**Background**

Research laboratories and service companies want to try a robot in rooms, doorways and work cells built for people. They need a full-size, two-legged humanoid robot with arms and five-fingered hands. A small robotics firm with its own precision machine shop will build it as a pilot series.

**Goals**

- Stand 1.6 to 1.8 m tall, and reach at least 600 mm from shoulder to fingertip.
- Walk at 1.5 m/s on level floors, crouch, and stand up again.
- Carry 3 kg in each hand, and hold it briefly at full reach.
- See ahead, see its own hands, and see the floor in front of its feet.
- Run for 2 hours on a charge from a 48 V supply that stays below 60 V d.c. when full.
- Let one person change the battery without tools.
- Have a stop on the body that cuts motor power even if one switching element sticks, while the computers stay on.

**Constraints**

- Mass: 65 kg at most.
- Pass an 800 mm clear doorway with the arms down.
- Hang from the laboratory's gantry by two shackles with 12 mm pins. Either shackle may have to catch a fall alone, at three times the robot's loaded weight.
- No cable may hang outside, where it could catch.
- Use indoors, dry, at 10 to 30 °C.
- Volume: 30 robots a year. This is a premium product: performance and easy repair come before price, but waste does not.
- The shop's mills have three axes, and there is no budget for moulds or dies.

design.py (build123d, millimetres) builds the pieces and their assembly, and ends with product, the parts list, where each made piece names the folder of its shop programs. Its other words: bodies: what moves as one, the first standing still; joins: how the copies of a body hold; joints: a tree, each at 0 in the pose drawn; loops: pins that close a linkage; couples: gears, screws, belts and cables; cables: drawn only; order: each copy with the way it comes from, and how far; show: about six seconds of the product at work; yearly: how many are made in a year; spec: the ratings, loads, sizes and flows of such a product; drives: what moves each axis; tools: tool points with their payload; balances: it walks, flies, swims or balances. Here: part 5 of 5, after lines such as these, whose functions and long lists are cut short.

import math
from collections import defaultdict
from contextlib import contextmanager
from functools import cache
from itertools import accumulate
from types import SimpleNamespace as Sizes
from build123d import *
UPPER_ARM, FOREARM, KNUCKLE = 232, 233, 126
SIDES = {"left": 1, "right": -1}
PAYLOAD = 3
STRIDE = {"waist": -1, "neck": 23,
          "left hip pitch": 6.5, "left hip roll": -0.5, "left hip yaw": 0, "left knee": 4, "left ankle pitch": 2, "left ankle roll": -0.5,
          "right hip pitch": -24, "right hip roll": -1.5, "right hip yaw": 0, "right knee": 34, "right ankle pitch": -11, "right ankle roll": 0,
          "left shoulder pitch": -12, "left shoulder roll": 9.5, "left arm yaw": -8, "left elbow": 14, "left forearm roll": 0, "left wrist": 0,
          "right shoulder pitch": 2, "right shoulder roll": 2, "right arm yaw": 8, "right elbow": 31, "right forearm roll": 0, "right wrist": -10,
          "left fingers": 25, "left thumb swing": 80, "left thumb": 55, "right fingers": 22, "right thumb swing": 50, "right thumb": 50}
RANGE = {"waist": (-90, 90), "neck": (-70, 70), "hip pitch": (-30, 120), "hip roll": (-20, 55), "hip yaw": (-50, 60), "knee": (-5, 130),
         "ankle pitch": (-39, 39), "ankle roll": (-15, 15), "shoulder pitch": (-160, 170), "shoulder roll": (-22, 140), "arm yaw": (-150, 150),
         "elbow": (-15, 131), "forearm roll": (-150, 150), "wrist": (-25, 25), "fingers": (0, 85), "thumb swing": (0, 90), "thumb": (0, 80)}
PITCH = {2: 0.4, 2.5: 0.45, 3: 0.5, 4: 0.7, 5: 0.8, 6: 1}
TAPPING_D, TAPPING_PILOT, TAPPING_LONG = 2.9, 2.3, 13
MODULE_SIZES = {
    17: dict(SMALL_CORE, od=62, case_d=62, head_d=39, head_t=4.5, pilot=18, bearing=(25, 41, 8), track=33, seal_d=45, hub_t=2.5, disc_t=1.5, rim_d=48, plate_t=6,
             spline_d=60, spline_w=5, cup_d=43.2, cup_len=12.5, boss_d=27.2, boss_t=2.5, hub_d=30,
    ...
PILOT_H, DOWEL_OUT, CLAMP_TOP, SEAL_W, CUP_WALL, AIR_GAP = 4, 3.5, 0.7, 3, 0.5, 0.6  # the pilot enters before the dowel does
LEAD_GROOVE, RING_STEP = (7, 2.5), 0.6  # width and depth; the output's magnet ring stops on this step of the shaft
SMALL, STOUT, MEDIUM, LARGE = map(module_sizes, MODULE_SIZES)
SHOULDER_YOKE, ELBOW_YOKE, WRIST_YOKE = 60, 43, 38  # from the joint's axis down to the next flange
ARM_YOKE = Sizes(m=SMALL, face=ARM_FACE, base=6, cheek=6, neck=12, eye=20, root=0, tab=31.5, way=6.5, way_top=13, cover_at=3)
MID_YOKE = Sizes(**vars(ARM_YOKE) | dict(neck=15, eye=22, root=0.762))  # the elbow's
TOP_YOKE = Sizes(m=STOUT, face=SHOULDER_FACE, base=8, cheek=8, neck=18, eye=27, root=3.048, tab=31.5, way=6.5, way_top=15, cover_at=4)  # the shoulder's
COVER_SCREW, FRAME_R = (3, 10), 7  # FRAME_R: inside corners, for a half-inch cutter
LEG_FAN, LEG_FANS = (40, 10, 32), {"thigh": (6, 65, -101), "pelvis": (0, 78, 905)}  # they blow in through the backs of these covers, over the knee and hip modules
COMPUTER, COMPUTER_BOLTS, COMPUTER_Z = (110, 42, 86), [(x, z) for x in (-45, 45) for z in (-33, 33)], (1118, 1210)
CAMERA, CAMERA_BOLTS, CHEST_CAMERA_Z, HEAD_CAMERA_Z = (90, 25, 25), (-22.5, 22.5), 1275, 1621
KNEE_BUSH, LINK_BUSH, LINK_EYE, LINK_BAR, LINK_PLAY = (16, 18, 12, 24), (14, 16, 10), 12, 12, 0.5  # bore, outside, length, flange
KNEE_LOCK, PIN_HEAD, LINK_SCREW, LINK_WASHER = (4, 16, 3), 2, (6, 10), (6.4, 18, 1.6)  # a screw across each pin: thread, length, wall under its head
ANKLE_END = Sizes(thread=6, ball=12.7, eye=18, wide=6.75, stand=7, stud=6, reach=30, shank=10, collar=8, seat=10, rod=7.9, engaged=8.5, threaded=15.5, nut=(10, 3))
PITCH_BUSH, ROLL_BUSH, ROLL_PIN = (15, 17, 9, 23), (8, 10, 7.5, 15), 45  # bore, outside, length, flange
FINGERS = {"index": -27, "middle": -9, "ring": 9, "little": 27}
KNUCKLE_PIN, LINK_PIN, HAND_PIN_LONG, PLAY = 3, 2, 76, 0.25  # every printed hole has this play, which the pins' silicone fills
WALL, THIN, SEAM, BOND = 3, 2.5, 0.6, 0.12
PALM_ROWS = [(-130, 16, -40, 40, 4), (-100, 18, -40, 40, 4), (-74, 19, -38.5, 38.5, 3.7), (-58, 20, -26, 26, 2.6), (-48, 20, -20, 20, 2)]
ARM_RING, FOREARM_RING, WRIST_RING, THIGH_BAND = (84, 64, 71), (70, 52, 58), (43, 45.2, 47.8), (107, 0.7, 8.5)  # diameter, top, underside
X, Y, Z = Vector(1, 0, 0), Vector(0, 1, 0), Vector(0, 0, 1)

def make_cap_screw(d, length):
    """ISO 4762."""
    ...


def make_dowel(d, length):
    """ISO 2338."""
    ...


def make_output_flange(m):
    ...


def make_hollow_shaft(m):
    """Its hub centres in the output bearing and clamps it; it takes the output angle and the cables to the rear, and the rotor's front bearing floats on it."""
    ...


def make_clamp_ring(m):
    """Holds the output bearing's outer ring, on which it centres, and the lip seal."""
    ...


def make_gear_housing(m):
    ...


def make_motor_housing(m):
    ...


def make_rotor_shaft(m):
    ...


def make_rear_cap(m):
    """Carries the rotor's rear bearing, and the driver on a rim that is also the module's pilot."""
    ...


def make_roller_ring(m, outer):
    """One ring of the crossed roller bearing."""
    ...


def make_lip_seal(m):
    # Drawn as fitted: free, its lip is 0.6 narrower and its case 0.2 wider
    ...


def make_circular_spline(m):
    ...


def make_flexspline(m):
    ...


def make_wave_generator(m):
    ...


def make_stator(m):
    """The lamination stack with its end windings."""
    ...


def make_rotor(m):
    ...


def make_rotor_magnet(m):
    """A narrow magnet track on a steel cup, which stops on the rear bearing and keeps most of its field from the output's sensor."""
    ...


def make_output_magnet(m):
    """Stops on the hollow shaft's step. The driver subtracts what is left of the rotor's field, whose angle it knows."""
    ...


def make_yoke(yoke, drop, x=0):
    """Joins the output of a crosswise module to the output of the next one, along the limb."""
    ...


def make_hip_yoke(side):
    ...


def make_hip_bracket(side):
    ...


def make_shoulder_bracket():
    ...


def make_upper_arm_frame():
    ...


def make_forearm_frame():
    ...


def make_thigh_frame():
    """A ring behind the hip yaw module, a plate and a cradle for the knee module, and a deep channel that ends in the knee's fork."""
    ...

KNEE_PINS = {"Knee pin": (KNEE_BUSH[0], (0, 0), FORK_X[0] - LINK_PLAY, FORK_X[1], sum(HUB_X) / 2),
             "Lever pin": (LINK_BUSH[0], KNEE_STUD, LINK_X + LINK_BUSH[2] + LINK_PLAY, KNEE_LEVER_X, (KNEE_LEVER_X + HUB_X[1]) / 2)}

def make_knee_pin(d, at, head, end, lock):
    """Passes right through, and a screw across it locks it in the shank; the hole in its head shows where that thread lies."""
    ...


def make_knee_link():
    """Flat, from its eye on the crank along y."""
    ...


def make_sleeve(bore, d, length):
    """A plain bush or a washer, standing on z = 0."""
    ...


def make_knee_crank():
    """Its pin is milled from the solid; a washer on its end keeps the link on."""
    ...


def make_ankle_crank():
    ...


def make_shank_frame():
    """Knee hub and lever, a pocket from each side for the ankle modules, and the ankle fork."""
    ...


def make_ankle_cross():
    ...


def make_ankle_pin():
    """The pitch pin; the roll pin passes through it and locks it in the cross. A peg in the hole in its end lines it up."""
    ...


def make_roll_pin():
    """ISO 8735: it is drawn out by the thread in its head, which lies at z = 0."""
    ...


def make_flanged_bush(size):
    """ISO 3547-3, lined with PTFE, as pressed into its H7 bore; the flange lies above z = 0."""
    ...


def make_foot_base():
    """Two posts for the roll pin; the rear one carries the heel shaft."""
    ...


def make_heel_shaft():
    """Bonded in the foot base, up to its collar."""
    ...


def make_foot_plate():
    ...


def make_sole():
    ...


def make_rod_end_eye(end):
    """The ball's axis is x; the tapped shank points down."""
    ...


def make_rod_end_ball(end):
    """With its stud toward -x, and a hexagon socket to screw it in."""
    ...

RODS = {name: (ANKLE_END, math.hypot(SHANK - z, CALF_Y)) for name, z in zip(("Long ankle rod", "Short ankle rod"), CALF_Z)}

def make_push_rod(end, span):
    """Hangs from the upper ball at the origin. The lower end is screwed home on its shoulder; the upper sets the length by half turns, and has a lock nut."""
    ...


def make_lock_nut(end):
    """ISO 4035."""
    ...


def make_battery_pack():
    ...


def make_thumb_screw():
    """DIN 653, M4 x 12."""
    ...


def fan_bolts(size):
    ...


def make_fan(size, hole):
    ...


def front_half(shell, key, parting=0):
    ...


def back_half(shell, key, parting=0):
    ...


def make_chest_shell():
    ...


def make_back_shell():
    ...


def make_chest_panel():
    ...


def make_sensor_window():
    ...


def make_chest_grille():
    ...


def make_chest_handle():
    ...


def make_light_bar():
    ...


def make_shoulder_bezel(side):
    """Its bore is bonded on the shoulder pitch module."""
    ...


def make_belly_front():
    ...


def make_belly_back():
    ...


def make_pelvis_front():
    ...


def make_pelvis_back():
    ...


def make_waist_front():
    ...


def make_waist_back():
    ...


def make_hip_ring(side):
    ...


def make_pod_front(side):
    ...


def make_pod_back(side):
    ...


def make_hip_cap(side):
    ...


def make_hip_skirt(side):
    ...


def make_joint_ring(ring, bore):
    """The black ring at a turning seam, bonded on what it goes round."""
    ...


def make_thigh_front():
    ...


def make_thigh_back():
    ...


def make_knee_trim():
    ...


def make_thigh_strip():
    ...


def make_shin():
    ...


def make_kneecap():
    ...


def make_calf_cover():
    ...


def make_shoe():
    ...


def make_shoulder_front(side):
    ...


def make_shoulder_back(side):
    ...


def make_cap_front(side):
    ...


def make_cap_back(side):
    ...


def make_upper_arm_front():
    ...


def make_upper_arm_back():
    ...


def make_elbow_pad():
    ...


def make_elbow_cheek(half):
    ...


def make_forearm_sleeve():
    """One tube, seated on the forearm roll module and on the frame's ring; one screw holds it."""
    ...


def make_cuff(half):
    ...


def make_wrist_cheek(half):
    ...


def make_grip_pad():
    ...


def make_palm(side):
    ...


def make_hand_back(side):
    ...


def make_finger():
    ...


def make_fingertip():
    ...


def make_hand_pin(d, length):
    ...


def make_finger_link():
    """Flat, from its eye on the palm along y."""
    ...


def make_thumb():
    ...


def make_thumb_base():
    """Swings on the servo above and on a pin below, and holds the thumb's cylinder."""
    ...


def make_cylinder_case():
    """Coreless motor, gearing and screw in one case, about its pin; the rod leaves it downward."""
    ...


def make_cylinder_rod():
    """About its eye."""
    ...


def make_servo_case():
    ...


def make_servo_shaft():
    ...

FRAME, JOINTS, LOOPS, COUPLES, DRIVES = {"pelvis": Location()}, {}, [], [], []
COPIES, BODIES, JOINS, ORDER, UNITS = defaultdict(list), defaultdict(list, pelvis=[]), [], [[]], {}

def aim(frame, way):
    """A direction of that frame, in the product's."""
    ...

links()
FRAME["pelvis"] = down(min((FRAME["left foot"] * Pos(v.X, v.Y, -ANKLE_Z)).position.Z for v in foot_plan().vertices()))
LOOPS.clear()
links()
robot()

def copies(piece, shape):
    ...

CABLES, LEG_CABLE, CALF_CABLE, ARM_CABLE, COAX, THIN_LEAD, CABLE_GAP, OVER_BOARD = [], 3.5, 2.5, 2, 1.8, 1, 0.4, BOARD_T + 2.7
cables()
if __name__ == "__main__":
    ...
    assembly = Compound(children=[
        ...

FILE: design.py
        *copies("Flexspline 25 i160", make_flexspline(MEDIUM)),  # Flexspline 25 i160
        *copies("Circular spline 25 i160", make_circular_spline(MEDIUM)),  # Circular spline 25 i160
        *copies("Wave generator 25 i160", make_wave_generator(MEDIUM)),  # Wave generator 25 i160
        *copies("Thigh frame", make_thigh_frame()),  # Thigh frame
        *copies("Knee bush", make_flanged_bush(KNEE_BUSH)),  # Knee bush
        *copies("Thigh band", make_joint_ring(THIGH_BAND, MEDIUM.od)),  # Thigh band
        *copies("Hip yoke L", make_hip_yoke(1)),  # Hip yoke L
        *copies("Flexspline 32 i80", make_flexspline(LARGE)),  # Flexspline 32 i80
        *copies("Circular spline 32 i80", make_circular_spline(LARGE)),  # Circular spline 32 i80
        *copies("Wave generator 32 i80", make_wave_generator(LARGE)),  # Wave generator 32 i80
        *copies("Knee crank", make_knee_crank()),  # Knee crank
        *copies("Shank frame", make_shank_frame()),  # Shank frame
        *copies("Pitch bush", make_flanged_bush(PITCH_BUSH)),  # Pitch bush
        *copies("Clamp ring 20", make_clamp_ring(STOUT)),  # Clamp ring 20
        *copies("Lip seal 20", make_lip_seal(STOUT)),  # Lip seal 20
        *copies("Output flange 20", make_output_flange(STOUT)),  # Output flange 20
        *copies("Roller bearing 20 inner", make_roller_ring(STOUT, False)),  # Roller bearing 20 inner
        *copies("Roller bearing 20 outer", make_roller_ring(STOUT, True)),  # Roller bearing 20 outer
        *copies("Hollow shaft 20", make_hollow_shaft(STOUT)),  # Hollow shaft 20
        *copies("Gear housing 20", make_gear_housing(STOUT)),  # Gear housing 20
        *copies("Flexspline 20 i100", make_flexspline(STOUT)),  # Flexspline 20 i100
        *copies("Circular spline 20 i100", make_circular_spline(STOUT)),  # Circular spline 20 i100
        *copies("Rotor shaft 20", make_rotor_shaft(STOUT)),  # Rotor shaft 20
        *copies("Rotor 20", make_rotor(STOUT)),  # Rotor 20
        *copies("Wave generator 20 i100", make_wave_generator(STOUT)),  # Wave generator 20 i100
        *copies("Motor housing 20", make_motor_housing(STOUT)),  # Motor housing 20
        *copies("Stator 20", make_stator(STOUT)),  # Stator 20
        *copies("Rear cap 20", make_rear_cap(STOUT)),  # Rear cap 20
        *copies("Rotor encoder ring 20", make_rotor_magnet(STOUT)),  # Rotor encoder ring 20
        *copies("Output encoder ring 20", make_output_magnet(STOUT)),  # Output encoder ring 20
        *copies("Ankle crank", make_ankle_crank()),  # Ankle crank
        *copies("Ankle cross", make_ankle_cross()),  # Ankle cross
        *copies("Ankle pin", make_ankle_pin()),  # Ankle pin
        *copies("Foot base", make_foot_base()),  # Foot base
        *copies("Heel shaft", make_heel_shaft()),  # Heel shaft
        *copies("Roll bush", make_flanged_bush(ROLL_BUSH)),  # Roll bush
        *copies("Roll pin", make_roll_pin()),  # Roll pin
        *copies("Long ankle rod", make_push_rod(*RODS["Long ankle rod"])),  # Long ankle rod
        *copies("Ankle lock nut", make_lock_nut(ANKLE_END)),  # Ankle lock nut
        *copies("Ankle rod end", make_rod_end_eye(ANKLE_END)),  # Ankle rod end
        *copies("Ankle ball stud", make_rod_end_ball(ANKLE_END)),  # Ankle ball stud
        *copies("Short ankle rod", make_push_rod(*RODS["Short ankle rod"])),  # Short ankle rod
        *copies("Knee link", make_knee_link()),  # Knee link
        *copies("Link bush", make_sleeve(*LINK_BUSH)),  # Link bush
        *copies("Link washer", make_sleeve(*LINK_WASHER)),  # Link washer
        *copies("Knee pin", make_knee_pin(*KNEE_PINS["Knee pin"])),  # Knee pin
        *copies("Lever pin", make_knee_pin(*KNEE_PINS["Lever pin"])),  # Lever pin
        *copies("Calf cover", make_calf_cover()),  # Calf cover
        *copies("Shin", make_shin()),  # Shin
        *copies("Kneecap", make_kneecap()),  # Kneecap
        *copies("Shoe", make_shoe()),  # Shoe
        *copies("Foot plate", make_foot_plate()),  # Foot plate
        *copies("Sole", make_sole()),  # Sole
        *copies("Knee trim", make_knee_trim()),  # Knee trim
        *copies("Thigh back", make_thigh_back()),  # Thigh back
        *copies("Leg fan", make_fan(LEG_FAN, COVER_SCREW[0])),  # Leg fan
        *copies("Thigh front", make_thigh_front()),  # Thigh front
        *copies("Thigh strip", make_thigh_strip()),  # Thigh strip
        *copies("Hip skirt L", make_hip_skirt(1)),  # Hip skirt L
        *copies("Pod back L", make_pod_back(1)),  # Pod back L
        *copies("Pod front L", make_pod_front(1)),  # Pod front L
        *copies("Hip cap L", make_hip_cap(1)),  # Hip cap L
        *copies("Hip ring R", make_hip_ring(-1)),  # Hip ring R
        *copies("Hip bracket R", make_hip_bracket(-1)),  # Hip bracket R
        *copies("Hip yoke R", make_hip_yoke(-1)),  # Hip yoke R
        *copies("Hip skirt R", make_hip_skirt(-1)),  # Hip skirt R
        *copies("Pod back R", make_pod_back(-1)),  # Pod back R
        *copies("Pod front R", make_pod_front(-1)),  # Pod front R
        *copies("Hip cap R", make_hip_cap(-1)),  # Hip cap R
        *copies("Shoulder bezel L", make_shoulder_bezel(1)),  # Shoulder bezel L
        *copies("Shoulder bracket", make_shoulder_bracket()),  # Shoulder bracket
        *copies("Shoulder back L", make_shoulder_back(1)),  # Shoulder back L
        *copies("Shoulder front L", make_shoulder_front(1)),  # Shoulder front L
        *copies("Upper arm frame", make_upper_arm_frame()),  # Upper arm frame
        *copies("Flexspline 20 i50", make_flexspline(STOUT)),  # Flexspline 20 i50
        *copies("Circular spline 20 i50", make_circular_spline(STOUT)),  # Circular spline 20 i50
        *copies("Wave generator 20 i50", make_wave_generator(STOUT)),  # Wave generator 20 i50
        *copies("Arm ring", make_joint_ring(ARM_RING, STOUT.od)),  # Arm ring
        *copies("Shoulder yoke", make_yoke(TOP_YOKE, SHOULDER_YOKE)),  # Shoulder yoke
        *copies("Flexspline 17 i100", make_flexspline(SMALL)),  # Flexspline 17 i100
        *copies("Circular spline 17 i100", make_circular_spline(SMALL)),  # Circular spline 17 i100
        *copies("Wave generator 17 i100", make_wave_generator(SMALL)),  # Wave generator 17 i100
        *copies("Upper arm back", make_upper_arm_back()),  # Upper arm back
        *copies("Upper arm front", make_upper_arm_front()),  # Upper arm front
        *copies("Elbow pad", make_elbow_pad()),  # Elbow pad
        *copies("Forearm frame", make_forearm_frame()),  # Forearm frame
        *copies("Forearm sleeve", make_forearm_sleeve()),  # Forearm sleeve
        *copies("Forearm ring", make_joint_ring(FOREARM_RING, SMALL.od)),  # Forearm ring
        *copies("Elbow yoke", make_yoke(MID_YOKE, ELBOW_YOKE)),  # Elbow yoke
        *copies("Cuff back", make_cuff(back_half)),  # Cuff back
        *copies("Cuff front", make_cuff(front_half)),  # Cuff front
        *copies("Palm L", make_palm(1)),  # Palm L
        *copies("Wrist ring", make_joint_ring(WRIST_RING, 2 * PALM_ROWS[-1][1] - 0.4)),  # Wrist ring
        *copies("Wrist yoke", make_yoke(ARM_YOKE, WRIST_YOKE)),  # Wrist yoke
        *copies("Thumb base", make_thumb_base()),  # Thumb base
        *copies("Thumb", make_thumb()),  # Thumb
        *copies("Grip pad", make_grip_pad()),  # Grip pad
        *copies("Finger cylinder", make_cylinder_case()),  # Finger cylinder
        *copies("Finger cylinder rod", make_cylinder_rod()),  # Finger cylinder rod
        *copies("Thumb servo", make_servo_case()),  # Thumb servo
        *copies("Thumb servo shaft", make_servo_shaft()),  # Thumb servo shaft
        *copies("Fingertip", make_fingertip()),  # Fingertip
        *copies("Finger link", make_finger_link()),  # Finger link
        *copies("Finger", make_finger()),  # Finger
        *copies("Knuckle pin", make_hand_pin(KNUCKLE_PIN, HAND_PIN_LONG)),  # Knuckle pin
        *copies("Link pin", make_hand_pin(LINK_PIN, HAND_PIN_LONG)),  # Link pin
        *copies("Hand back L", make_hand_back(1)),  # Hand back L
        *copies("Wrist cheek back", make_wrist_cheek(back_half)),  # Wrist cheek back
        *copies("Wrist cheek front", make_wrist_cheek(front_half)),  # Wrist cheek front
        *copies("Elbow cheek back", make_elbow_cheek(back_half)),  # Elbow cheek back
        *copies("Elbow cheek front", make_elbow_cheek(front_half)),  # Elbow cheek front
        *copies("Cap back L", make_cap_back(1)),  # Cap back L
        *copies("Cap front L", make_cap_front(1)),  # Cap front L
        *copies("Shoulder bezel R", make_shoulder_bezel(-1)),  # Shoulder bezel R
        *copies("Shoulder back R", make_shoulder_back(-1)),  # Shoulder back R
        *copies("Shoulder front R", make_shoulder_front(-1)),  # Shoulder front R
        *copies("Palm R", make_palm(-1)),  # Palm R
        *copies("Hand back R", make_hand_back(-1)),  # Hand back R
        *copies("Cap back R", make_cap_back(-1)),  # Cap back R
        *copies("Cap front R", make_cap_front(-1)),  # Cap front R
        *copies("Pelvis back", make_pelvis_back()),  # Pelvis back
        *copies("Pelvis front", make_pelvis_front()),  # Pelvis front
        *copies("Waist back", make_waist_back()),  # Waist back
        *copies("Waist front", make_waist_front()),  # Waist front
        *copies("Belly back", make_belly_back()),  # Belly back
        *copies("Belly front", make_belly_front()),  # Belly front
        *copies("Back shell", make_back_shell()),  # Back shell
        *copies("Chest shell", make_chest_shell()),  # Chest shell
        *copies("Chest panel", make_chest_panel()),  # Chest panel
        *copies("Sensor window", make_sensor_window()),  # Sensor window
        *copies("Chest grille", make_chest_grille()),  # Chest grille
        *copies("Chest handle", make_chest_handle()),  # Chest handle
        *copies("Light bar", make_light_bar()),  # Light bar
        *copies("Battery pack", make_battery_pack()),  # Battery pack
        *copies("Thumb screw", make_thumb_screw()),  # Thumb screw
        *copies("Dowel 2x8", make_dowel(2, 8)),  # Dowel 2x8
        *copies("Dowel 2x14", make_dowel(2, 14)),  # Dowel 2x14
        *copies("Dowel 2x18", make_dowel(2, 18)),  # Dowel 2x18
        *copies("Dowel 3x8", make_dowel(3, 8)),  # Dowel 3x8
        *copies("Dowel 3x12", make_dowel(3, 12)),  # Dowel 3x12
        *copies("Dowel 3x18", make_dowel(3, 18)),  # Dowel 3x18
        *copies("Dowel 4x8", make_dowel(4, 8)),  # Dowel 4x8
        *copies("Dowel 4x10", make_dowel(4, 10)),  # Dowel 4x10

        *copies("Dowel 4x16", make_dowel(4, 16)),  # Dowel 4x16
        *copies("Dowel 5x12", make_dowel(5, 12)),  # Dowel 5x12
        *copies("Dowel 5x16", make_dowel(5, 16)),  # Dowel 5x16
        *copies("Screw M2x5", make_cap_screw(2, 5)),  # Screw M2x5
        *copies("Screw M2.5x6", make_cap_screw(2.5, 6)),  # Screw M2.5x6
        *copies("Screw M2.5x8", make_cap_screw(2.5, 8)),  # Screw M2.5x8
        *copies("Screw M2.5x30", make_cap_screw(2.5, 30)),  # Screw M2.5x30
        *copies("Screw M3x8", make_cap_screw(3, 8)),  # Screw M3x8
        *copies("Screw M3x10", make_cap_screw(3, 10)),  # Screw M3x10
        *copies("Screw M3x12", make_cap_screw(3, 12)),  # Screw M3x12
        *copies("Screw M3x14", make_cap_screw(3, 14)),  # Screw M3x14
        *copies("Screw M3x16", make_cap_screw(3, 16)),  # Screw M3x16
        *copies("Screw M3x25", make_cap_screw(3, 25)),  # Screw M3x25
        *copies("Screw M3x35", make_cap_screw(3, 35)),  # Screw M3x35
        *copies("Screw M3x40", make_cap_screw(3, 40)),  # Screw M3x40
        *copies("Screw M4x8", make_cap_screw(4, 8)),  # Screw M4x8
        *copies("Screw M4x10", make_cap_screw(4, 10)),  # Screw M4x10
        *copies("Screw M4x12", make_cap_screw(4, 12)),  # Screw M4x12
        *copies("Screw M4x16", make_cap_screw(4, 16)),  # Screw M4x16
        *copies("Screw M4x20", make_cap_screw(4, 20)),  # Screw M4x20
        *copies("Screw M4x45", make_cap_screw(4, 45)),  # Screw M4x45
        *copies("Screw M4x55", make_cap_screw(4, 55)),  # Screw M4x55
        *copies("Screw M5x12", make_cap_screw(5, 12)),  # Screw M5x12
        *copies("Screw M5x16", make_cap_screw(5, 16)),  # Screw M5x16
        *copies("Screw M6x10", make_cap_screw(6, 10)),  # Screw M6x10
    ])


# ======== The product

def made(material, finish, names, sizes=("",)):
    names = [f"{name} {size}".strip() for name in names.split(", ") for size in sizes]
    return {name: {"folder": name.lower().replace(" ", "_"), "material": material, "finish": finish} for name in names}


def bought(what, finish, grams, material="steel C45"):
    """The pieces of one unit as sold, each with its grams."""
    return {name: {"bought": what, "finish": finish, "material": material, "grams": g} for name, g in grams.items()}


def thread(d, start, end, male=False):
    return {"male": male, "d": d, "pitch": PITCH.get(d, 1), "from": start, "to": end}


AL, HANDS, SIZES = "aluminium 7075-T6", ("L", "R"), list(MODULE_SIZES)
SILVER, GREY, BLACK, ANODISED = "#d2d3d8 paint", "#47474e paint", "#141416 paint", "#1a1a1d anodised aluminium"
PIECES = {
    **made(AL, ANODISED, "Clamp ring, Gear housing, Motor housing, Rear cap, Rotor shaft", SIZES),
    **made("alloy steel 42CrMo4", "blackened steel", "Output flange, Hollow shaft", SIZES),
    **made(AL, ANODISED, "Output flange 32"),
    **made("FR4", "black plastic", "Driver small, Driver large, Power board"),
    **made(AL, "aluminium", "Pelvis bracket, Waist plate, Torso base, Torso side, Neck plate, Head bracket, Thigh frame"),
    **made(AL, ANODISED, "Shoulder bracket, Shank frame, Ankle crank, Foot base, Foot plate, Wrist yoke, Upper arm frame, Forearm frame"),
    **made(AL, ANODISED, "Hip bracket", HANDS),
    **made("alloy steel 42CrMo4", "blackened steel", "Hip yoke", HANDS),
    **made("aluminium 5052-H32", "aluminium", "Computer tray"),
    **made("aluminium 5052-H32", ANODISED, "Pack guard"),
    **made("alloy steel 42CrMo4", "blackened steel", "Shoulder yoke, Elbow yoke, Link pin, Knee crank, Knee link, Knee pin, Lever pin, Ankle cross, Ankle pin, Heel shaft, "
                                                     "Long ankle rod, Short ankle rod"),
    **made("stainless steel 303", "stainless steel", "Knuckle pin"),
    **made("stainless steel 304", "stainless steel", "Finger link"),
    **made("rubber", "black rubber", "Sole, Grip pad"),
    **made("PA12", SILVER, "Helmet front, Helmet back, Chest shell, Back shell, Pelvis front, Pelvis back, Thigh front, Thigh back, Shin, Upper arm front, Upper arm back, "
                           "Elbow cheek front, Elbow cheek back, Forearm sleeve, Thumb base"),
    **made("PA12", SILVER, "Pod front, Pod back, Hip cap, Hip skirt, Shoulder front, Shoulder back, Cap front, Cap back, Palm, Hand back", HANDS),
    **made("PA12", GREY, "Neck sleeve, Collar, Belly front, Belly back, Waist front, Waist back, Chest panel, Chest handle, Thigh strip, Kneecap, Shoe"),
    **made("PA12", BLACK, "Chest grille, Battery bay, Camera spacer, Camera wedge, Wrist ring, Thigh band, Knee trim, Calf cover, Arm ring, Forearm ring, Elbow pad, Cuff front, Cuff back, Wrist cheek front, "
                          "Wrist cheek back, Finger, Fingertip, Thumb"),
    **made("PA12", BLACK, "Hip ring, Shoulder bezel", HANDS),
    **made("resin", "#0b0b0e plastic", "Visor, Forehead window, Sensor window"),  # clear resin, polished and smoke-lacquered: black to the eye, open to infrared
    **made("resin", "white plastic", "Light bar"),
    **{name: {"bought": name.replace("Screw", "ISO4762").replace("Dowel", "ISO2338")} for name in COPIES if name.startswith(("Screw", "Dowel"))},
    "Tapping screw": {"bought": f"TAPPING {TAPPING_D}x{TAPPING_LONG}"},
    "Insert": {"bought": "INSERT M4x8"},
    "Ankle lock nut": {"bought": f"ISO4035 M{ANKLE_END.thread}"},
    **bought("flanged composite bush 15 x 17 x 9, flange 23", "steel", {"Pitch bush": 5}),
    **bought("flanged composite bush 8 x 10 x 7.5, flange 15", "steel", {"Roll bush": 2}),
    **bought("flanged composite bush 16 x 18 x 12, flange 24", "steel", {"Knee bush": 7}),
    **bought("large washer ISO 7093 M6", "zinc steel", {"Link washer": 3}),
    **bought("composite bush 14 x 16 x 10", "steel", {"Link bush": 4}),
    **bought("hardened dowel with extraction thread ISO 8735 8x45", "steel", {"Roll pin": 16}),
    **bought("high-angle rod end with ball stud M6, 6.8 kN, 20 degrees of tilt", "blackened steel", {"Ankle rod end": 17, "Ankle ball stud": 9}),
    **bought("miniature linear actuator 12 V 0.3 A, 12 mm, 100 N, with an eye at each end, driver and position sensor", "black plastic", {"Finger cylinder": 16, "Finger cylinder rod": 3}, AL),
    **bought("micro servo 12 V 0.5 A, 0.6 N m, with bus driver", "black plastic", {"Thumb servo": 17, "Thumb servo shaft": 2}, AL),
    **bought("lithium-ion pack 13S 46.8 V 10 Ah 60 A, with protection board, fuse, thermistor and on button", "black plastic", {"Battery pack": 3600}, "PC-ABS"),
    **bought("blind-mate battery socket 60 V 60 A, with floating contacts", "black plastic", {"Pack socket": 18}, "PA6-GF30"),
    **bought("sealed contactor 60 V 60 A, coil 12 V 2 W", "black plastic", {"Contactor": 90}, "PBT-GF30"),
    **bought("fanless four-core computer 12 V 15 W, eight CAN ports", ANODISED, {"Motion computer": 450}, AL),
    **bought("graphics computer 12 V 25 W with heat sink and coaxial camera inputs", ANODISED, {"Graphics computer": 520}, AL),
    **bought("depth camera 90 x 25 x 25, 12 V 3 W over its coaxial lead", ANODISED, {"Depth camera": 75}, AL),
    **bought("inertial measuring unit 5 V 0.5 W", ANODISED, {"Inertial unit": 20}, AL),
    **bought("white LED strip 12 V 0.3 W, 30 x 8, self-adhesive", "white plastic", {"Lamp strip": 1}, "FR4"),
    **bought("fan 50 x 50 x 10, 12 V 1.2 W", "black plastic", {"Fan": 18}, "PBT-GF30"),
    **bought("fan 40 x 40 x 10, 12 V 1.2 W, with threaded corners", "black plastic", {"Leg fan": 14}, "PBT-GF30"),
    **bought("emergency stop button 16 mm, two break contacts, 60 V 2 A", "red plastic", {"Stop button": 20, "Stop nut": 2}, "PA6"),
    **bought("knurled thumb screw DIN 653 M4x12", "blackened steel", {"Thumb screw": 7}),
}
# Catalogue grams of each module size: gear set, motor, roller bearing
for m, ratios, gear, motor, rollers in ((SMALL, (50, 100), (48, 17, 35), (62, 24), (21, 29)), (STOUT, (50, 100), (62, 22, 46), (90, 35), (50, 70)),
                                        (MEDIUM, (100, 160), (118, 42, 80), (168, 62), (135, 200)), (LARGE, (80, 100), (245, 90, 175), (332, 120), (150, 180))):
    for ratio in ratios:
        PIECES |= bought(f"strain wave reducer, short cup component set {m.size}, {ratio} to 1", "steel",
                         {f"{part} {m.size} i{ratio}": g for part, g in zip(("Circular spline", "Flexspline", "Wave generator"), gear)})
    PIECES |= bought("frameless torque motor {1} x {2}, 48 V, with thermistor".format(*m.stator), "copper", {f"Stator {m.size}": motor[0], f"Rotor {m.size}": motor[1]})
    PIECES |= bought("crossed roller bearing {} x {} x {}".format(*m.bearing) + ", outer ring with bolt holes" * m.bolted, "steel",
                     {f"Roller bearing {m.size} {ring}": g for ring, g in zip(("inner", "outer"), rollers)})
    PIECES |= bought(f"lip seal {m.head_d} x {m.seal_d} x {SEAL_W}", "black rubber", {f"Lip seal {m.size}": m.seal_d // 30}, "rubber NBR")
    for part, bore, grams in (("Rotor", m.rear_bearing[0], m.rear_bearing[0] / 10), ("Output", m.tube - RING_STEP, m.tube / 20)):
        PIECES |= bought(f"encoder magnet ring, bore {bore:g}, absolute", "black plastic", {f"{part} encoder ring {m.size}": grams})
for core, m in (("small", SMALL), ("large", MEDIUM)):
    PIECES |= bought(f"nylon cable bush for a {m.bore + 1} mm hole", "black plastic", {"Cable bush " + core: 0.2}, "PA6")
    for part, size in (("Front", m.front_bearing), ("Rear", m.rear_bearing)):
        PIECES |= bought("thin section ball bearing {} x {} x {}, sealed".format(*size), "steel", {f"{part} bearing {core} inner": size[0] // 10, f"{part} bearing {core} outer": size[1] // 7})
PIECES["Ankle rod end"]["threads"] = [thread(ANKLE_END.thread, [0, 0, -ANKLE_END.reach], [0, 0, 1.8 * ANKLE_END.thread - ANKLE_END.reach])]
PIECES["Ankle ball stud"]["threads"] = [thread(ANKLE_END.thread, [-ANKLE_END.stand, 0, 0], [-ANKLE_END.stand - ANKLE_END.stud, 0, 0], True)]
PIECES["Leg fan"]["threads"] = [thread(COVER_SCREW[0], tuple(p.position), tuple(p.position + Z * LEG_FAN[1])) for p in fan_bolts(LEG_FAN)]
for name in ("Motion computer", "Graphics computer"):
    PIECES[name]["threads"] = [thread(3, [x, 0, z], [x, 9, z]) for x, z in COMPUTER_BOLTS]
PIECES["Depth camera"]["threads"] = [thread(3, [x, 0, 0], [x, -8, 0]) for x in CAMERA_BOLTS]
PIECES["Stop button"]["threads"] = [thread(16, [0, 0, 0], [0, 0, -30], True)]
PIECES["Stop nut"]["threads"] = [thread(16, [0, 0, -WALL], [0, 0, -WALL - 4])]
PIECES["Thumb screw"]["threads"] = [thread(4, [0, 0, 0], [0, 0, -12], True)]


def axis_key(joint):
    """The name under which STRIDE has this joint."""
    side, _, rest = joint.partition(" ")
    return side + " fingers" if rest in FINGERS else joint


def joint_entry(name, joint):
    frame, key = FRAME[joint["moves"]], axis_key(name)
    limits = RANGE.get(key.removeprefix("left ").removeprefix("right "))
    entry = {**joint, "name": name, "at": tuple(frame.position), "axis": tuple(aim(frame, joint["axis"]))}
    return entry | ({"range": [limit - STRIDE[key] for limit in limits]} if limits else {})


def move(seconds, left={}, right={}, **trunk):
    angles = {**trunk, **{f"left {k}": v for k, v in left.items()}, **{f"right {k}": v for k, v in right.items()}}
    return {"move": {name: angles[axis_key(name)] - STRIDE[axis_key(name)] for name in JOINTS if axis_key(name) in angles}, "seconds": seconds}


SWING = {"shoulder roll": 14, "hip pitch": 38, "hip roll": 4, "hip yaw": 6, "knee": 72, "ankle pitch": 10, "ankle roll": 5, "shoulder pitch": -14, "elbow": 18}
STANCE = {"shoulder roll": 14, "hip pitch": 2, "hip roll": 0, "hip yaw": 0, "knee": 5, "ankle pitch": -3, "ankle roll": 0, "shoulder pitch": 18, "elbow": 40}
REACH = {"shoulder pitch": 48, "shoulder roll": 16, "arm yaw": -14, "elbow": 42, "forearm roll": 20, "wrist": 14, "fingers": 4, "thumb swing": 20, "thumb": 6}
GRIP = {"fingers": 38, "thumb swing": 85, "thumb": 12}
LIFT = {"shoulder pitch": 30, "shoulder roll": 28, "arm yaw": 12, "elbow": 105, "forearm roll": -45, "wrist": -14}

product = {
    "name": "Full-size humanoid robot",
    "yearly": 30,
    "balances": True,
    "pieces": PIECES,
    "bodies": dict(BODIES),
    "joins": JOINS,
    "joints": [joint_entry(name, joint) for name, joint in JOINTS.items()],
    "loops": [{**loop, "at": tuple(place.position), "axis": tuple(aim(place, axis))} for loop, place, axis in LOOPS],
    "couples": COUPLES,
    "drives": DRIVES,
    "tools": [{"on": f"Palm {side[0].upper()}-1", "at": tuple((FRAME[side + " hand"] * Pos(-s * 30, 0, -KNUCKLE)).position), "payload_kg": PAYLOAD} for side, s in SIDES.items()],
    # Rails and signals
    # 48 V drives, 60 A peak: pack with its fuse and on button, socket, contactor, soft-start transistors on the power board. The stop button's one break contact drops the
    #   contactor and its other turns the transistors off. Then eight fused branches: hip 20 A and knee with ankle 20 A for each leg, on three 6.5 A contacts a pole; arms and
    #   waist 6.3 A, neck 3.15 A. Each has its power cores and a CAN pair, from driver to driver through the hollow shafts. The controller holds each branch to its fuse.
    # Each driver feeds its own motor by three phase leads, reads its thermistor, and carries the sensors of both encoder rings.
    # There are no brakes: the controller stops by crouching, a driver that loses its supply shorts its windings to damp the fall, and trials hang from the guards' eyes.
    # 12 V, 5 A: step-down converter on the power board, fed from ahead of the contactor, for its coil, both computers, the chest's fans and, by the graphics computer, the lamp
    #   and the three cameras, over their coaxial leads.
    # 12 V, 2 A: each driver's own converter, on a socket of its own. The wrist's feeds five cylinders and the servo, with one serial bus; the knees' and the right hip's feed a fan.
    # 5 V by USB: inertial unit from the motion computer, whose CAN ports join the branches on the power board.
    "cables": CABLES,
    "order": ORDER[0],
    "show": [move(0.4, {"shoulder roll": 14}, {"shoulder roll": 14}), move(0.9, STANCE, SWING, waist=6, neck=0), move(0.5, STANCE, STANCE, waist=0), move(0.7, SWING, STANCE, waist=-6),
             move(1.2, STANCE | REACH, STANCE | REACH, waist=-25, neck=-20), move(0.7, GRIP, GRIP), move(1.6, LIFT, LIFT, waist=35, neck=45)],
    "spec": {"grams": 55000, "volts": 48, "run_hours": 2},
}
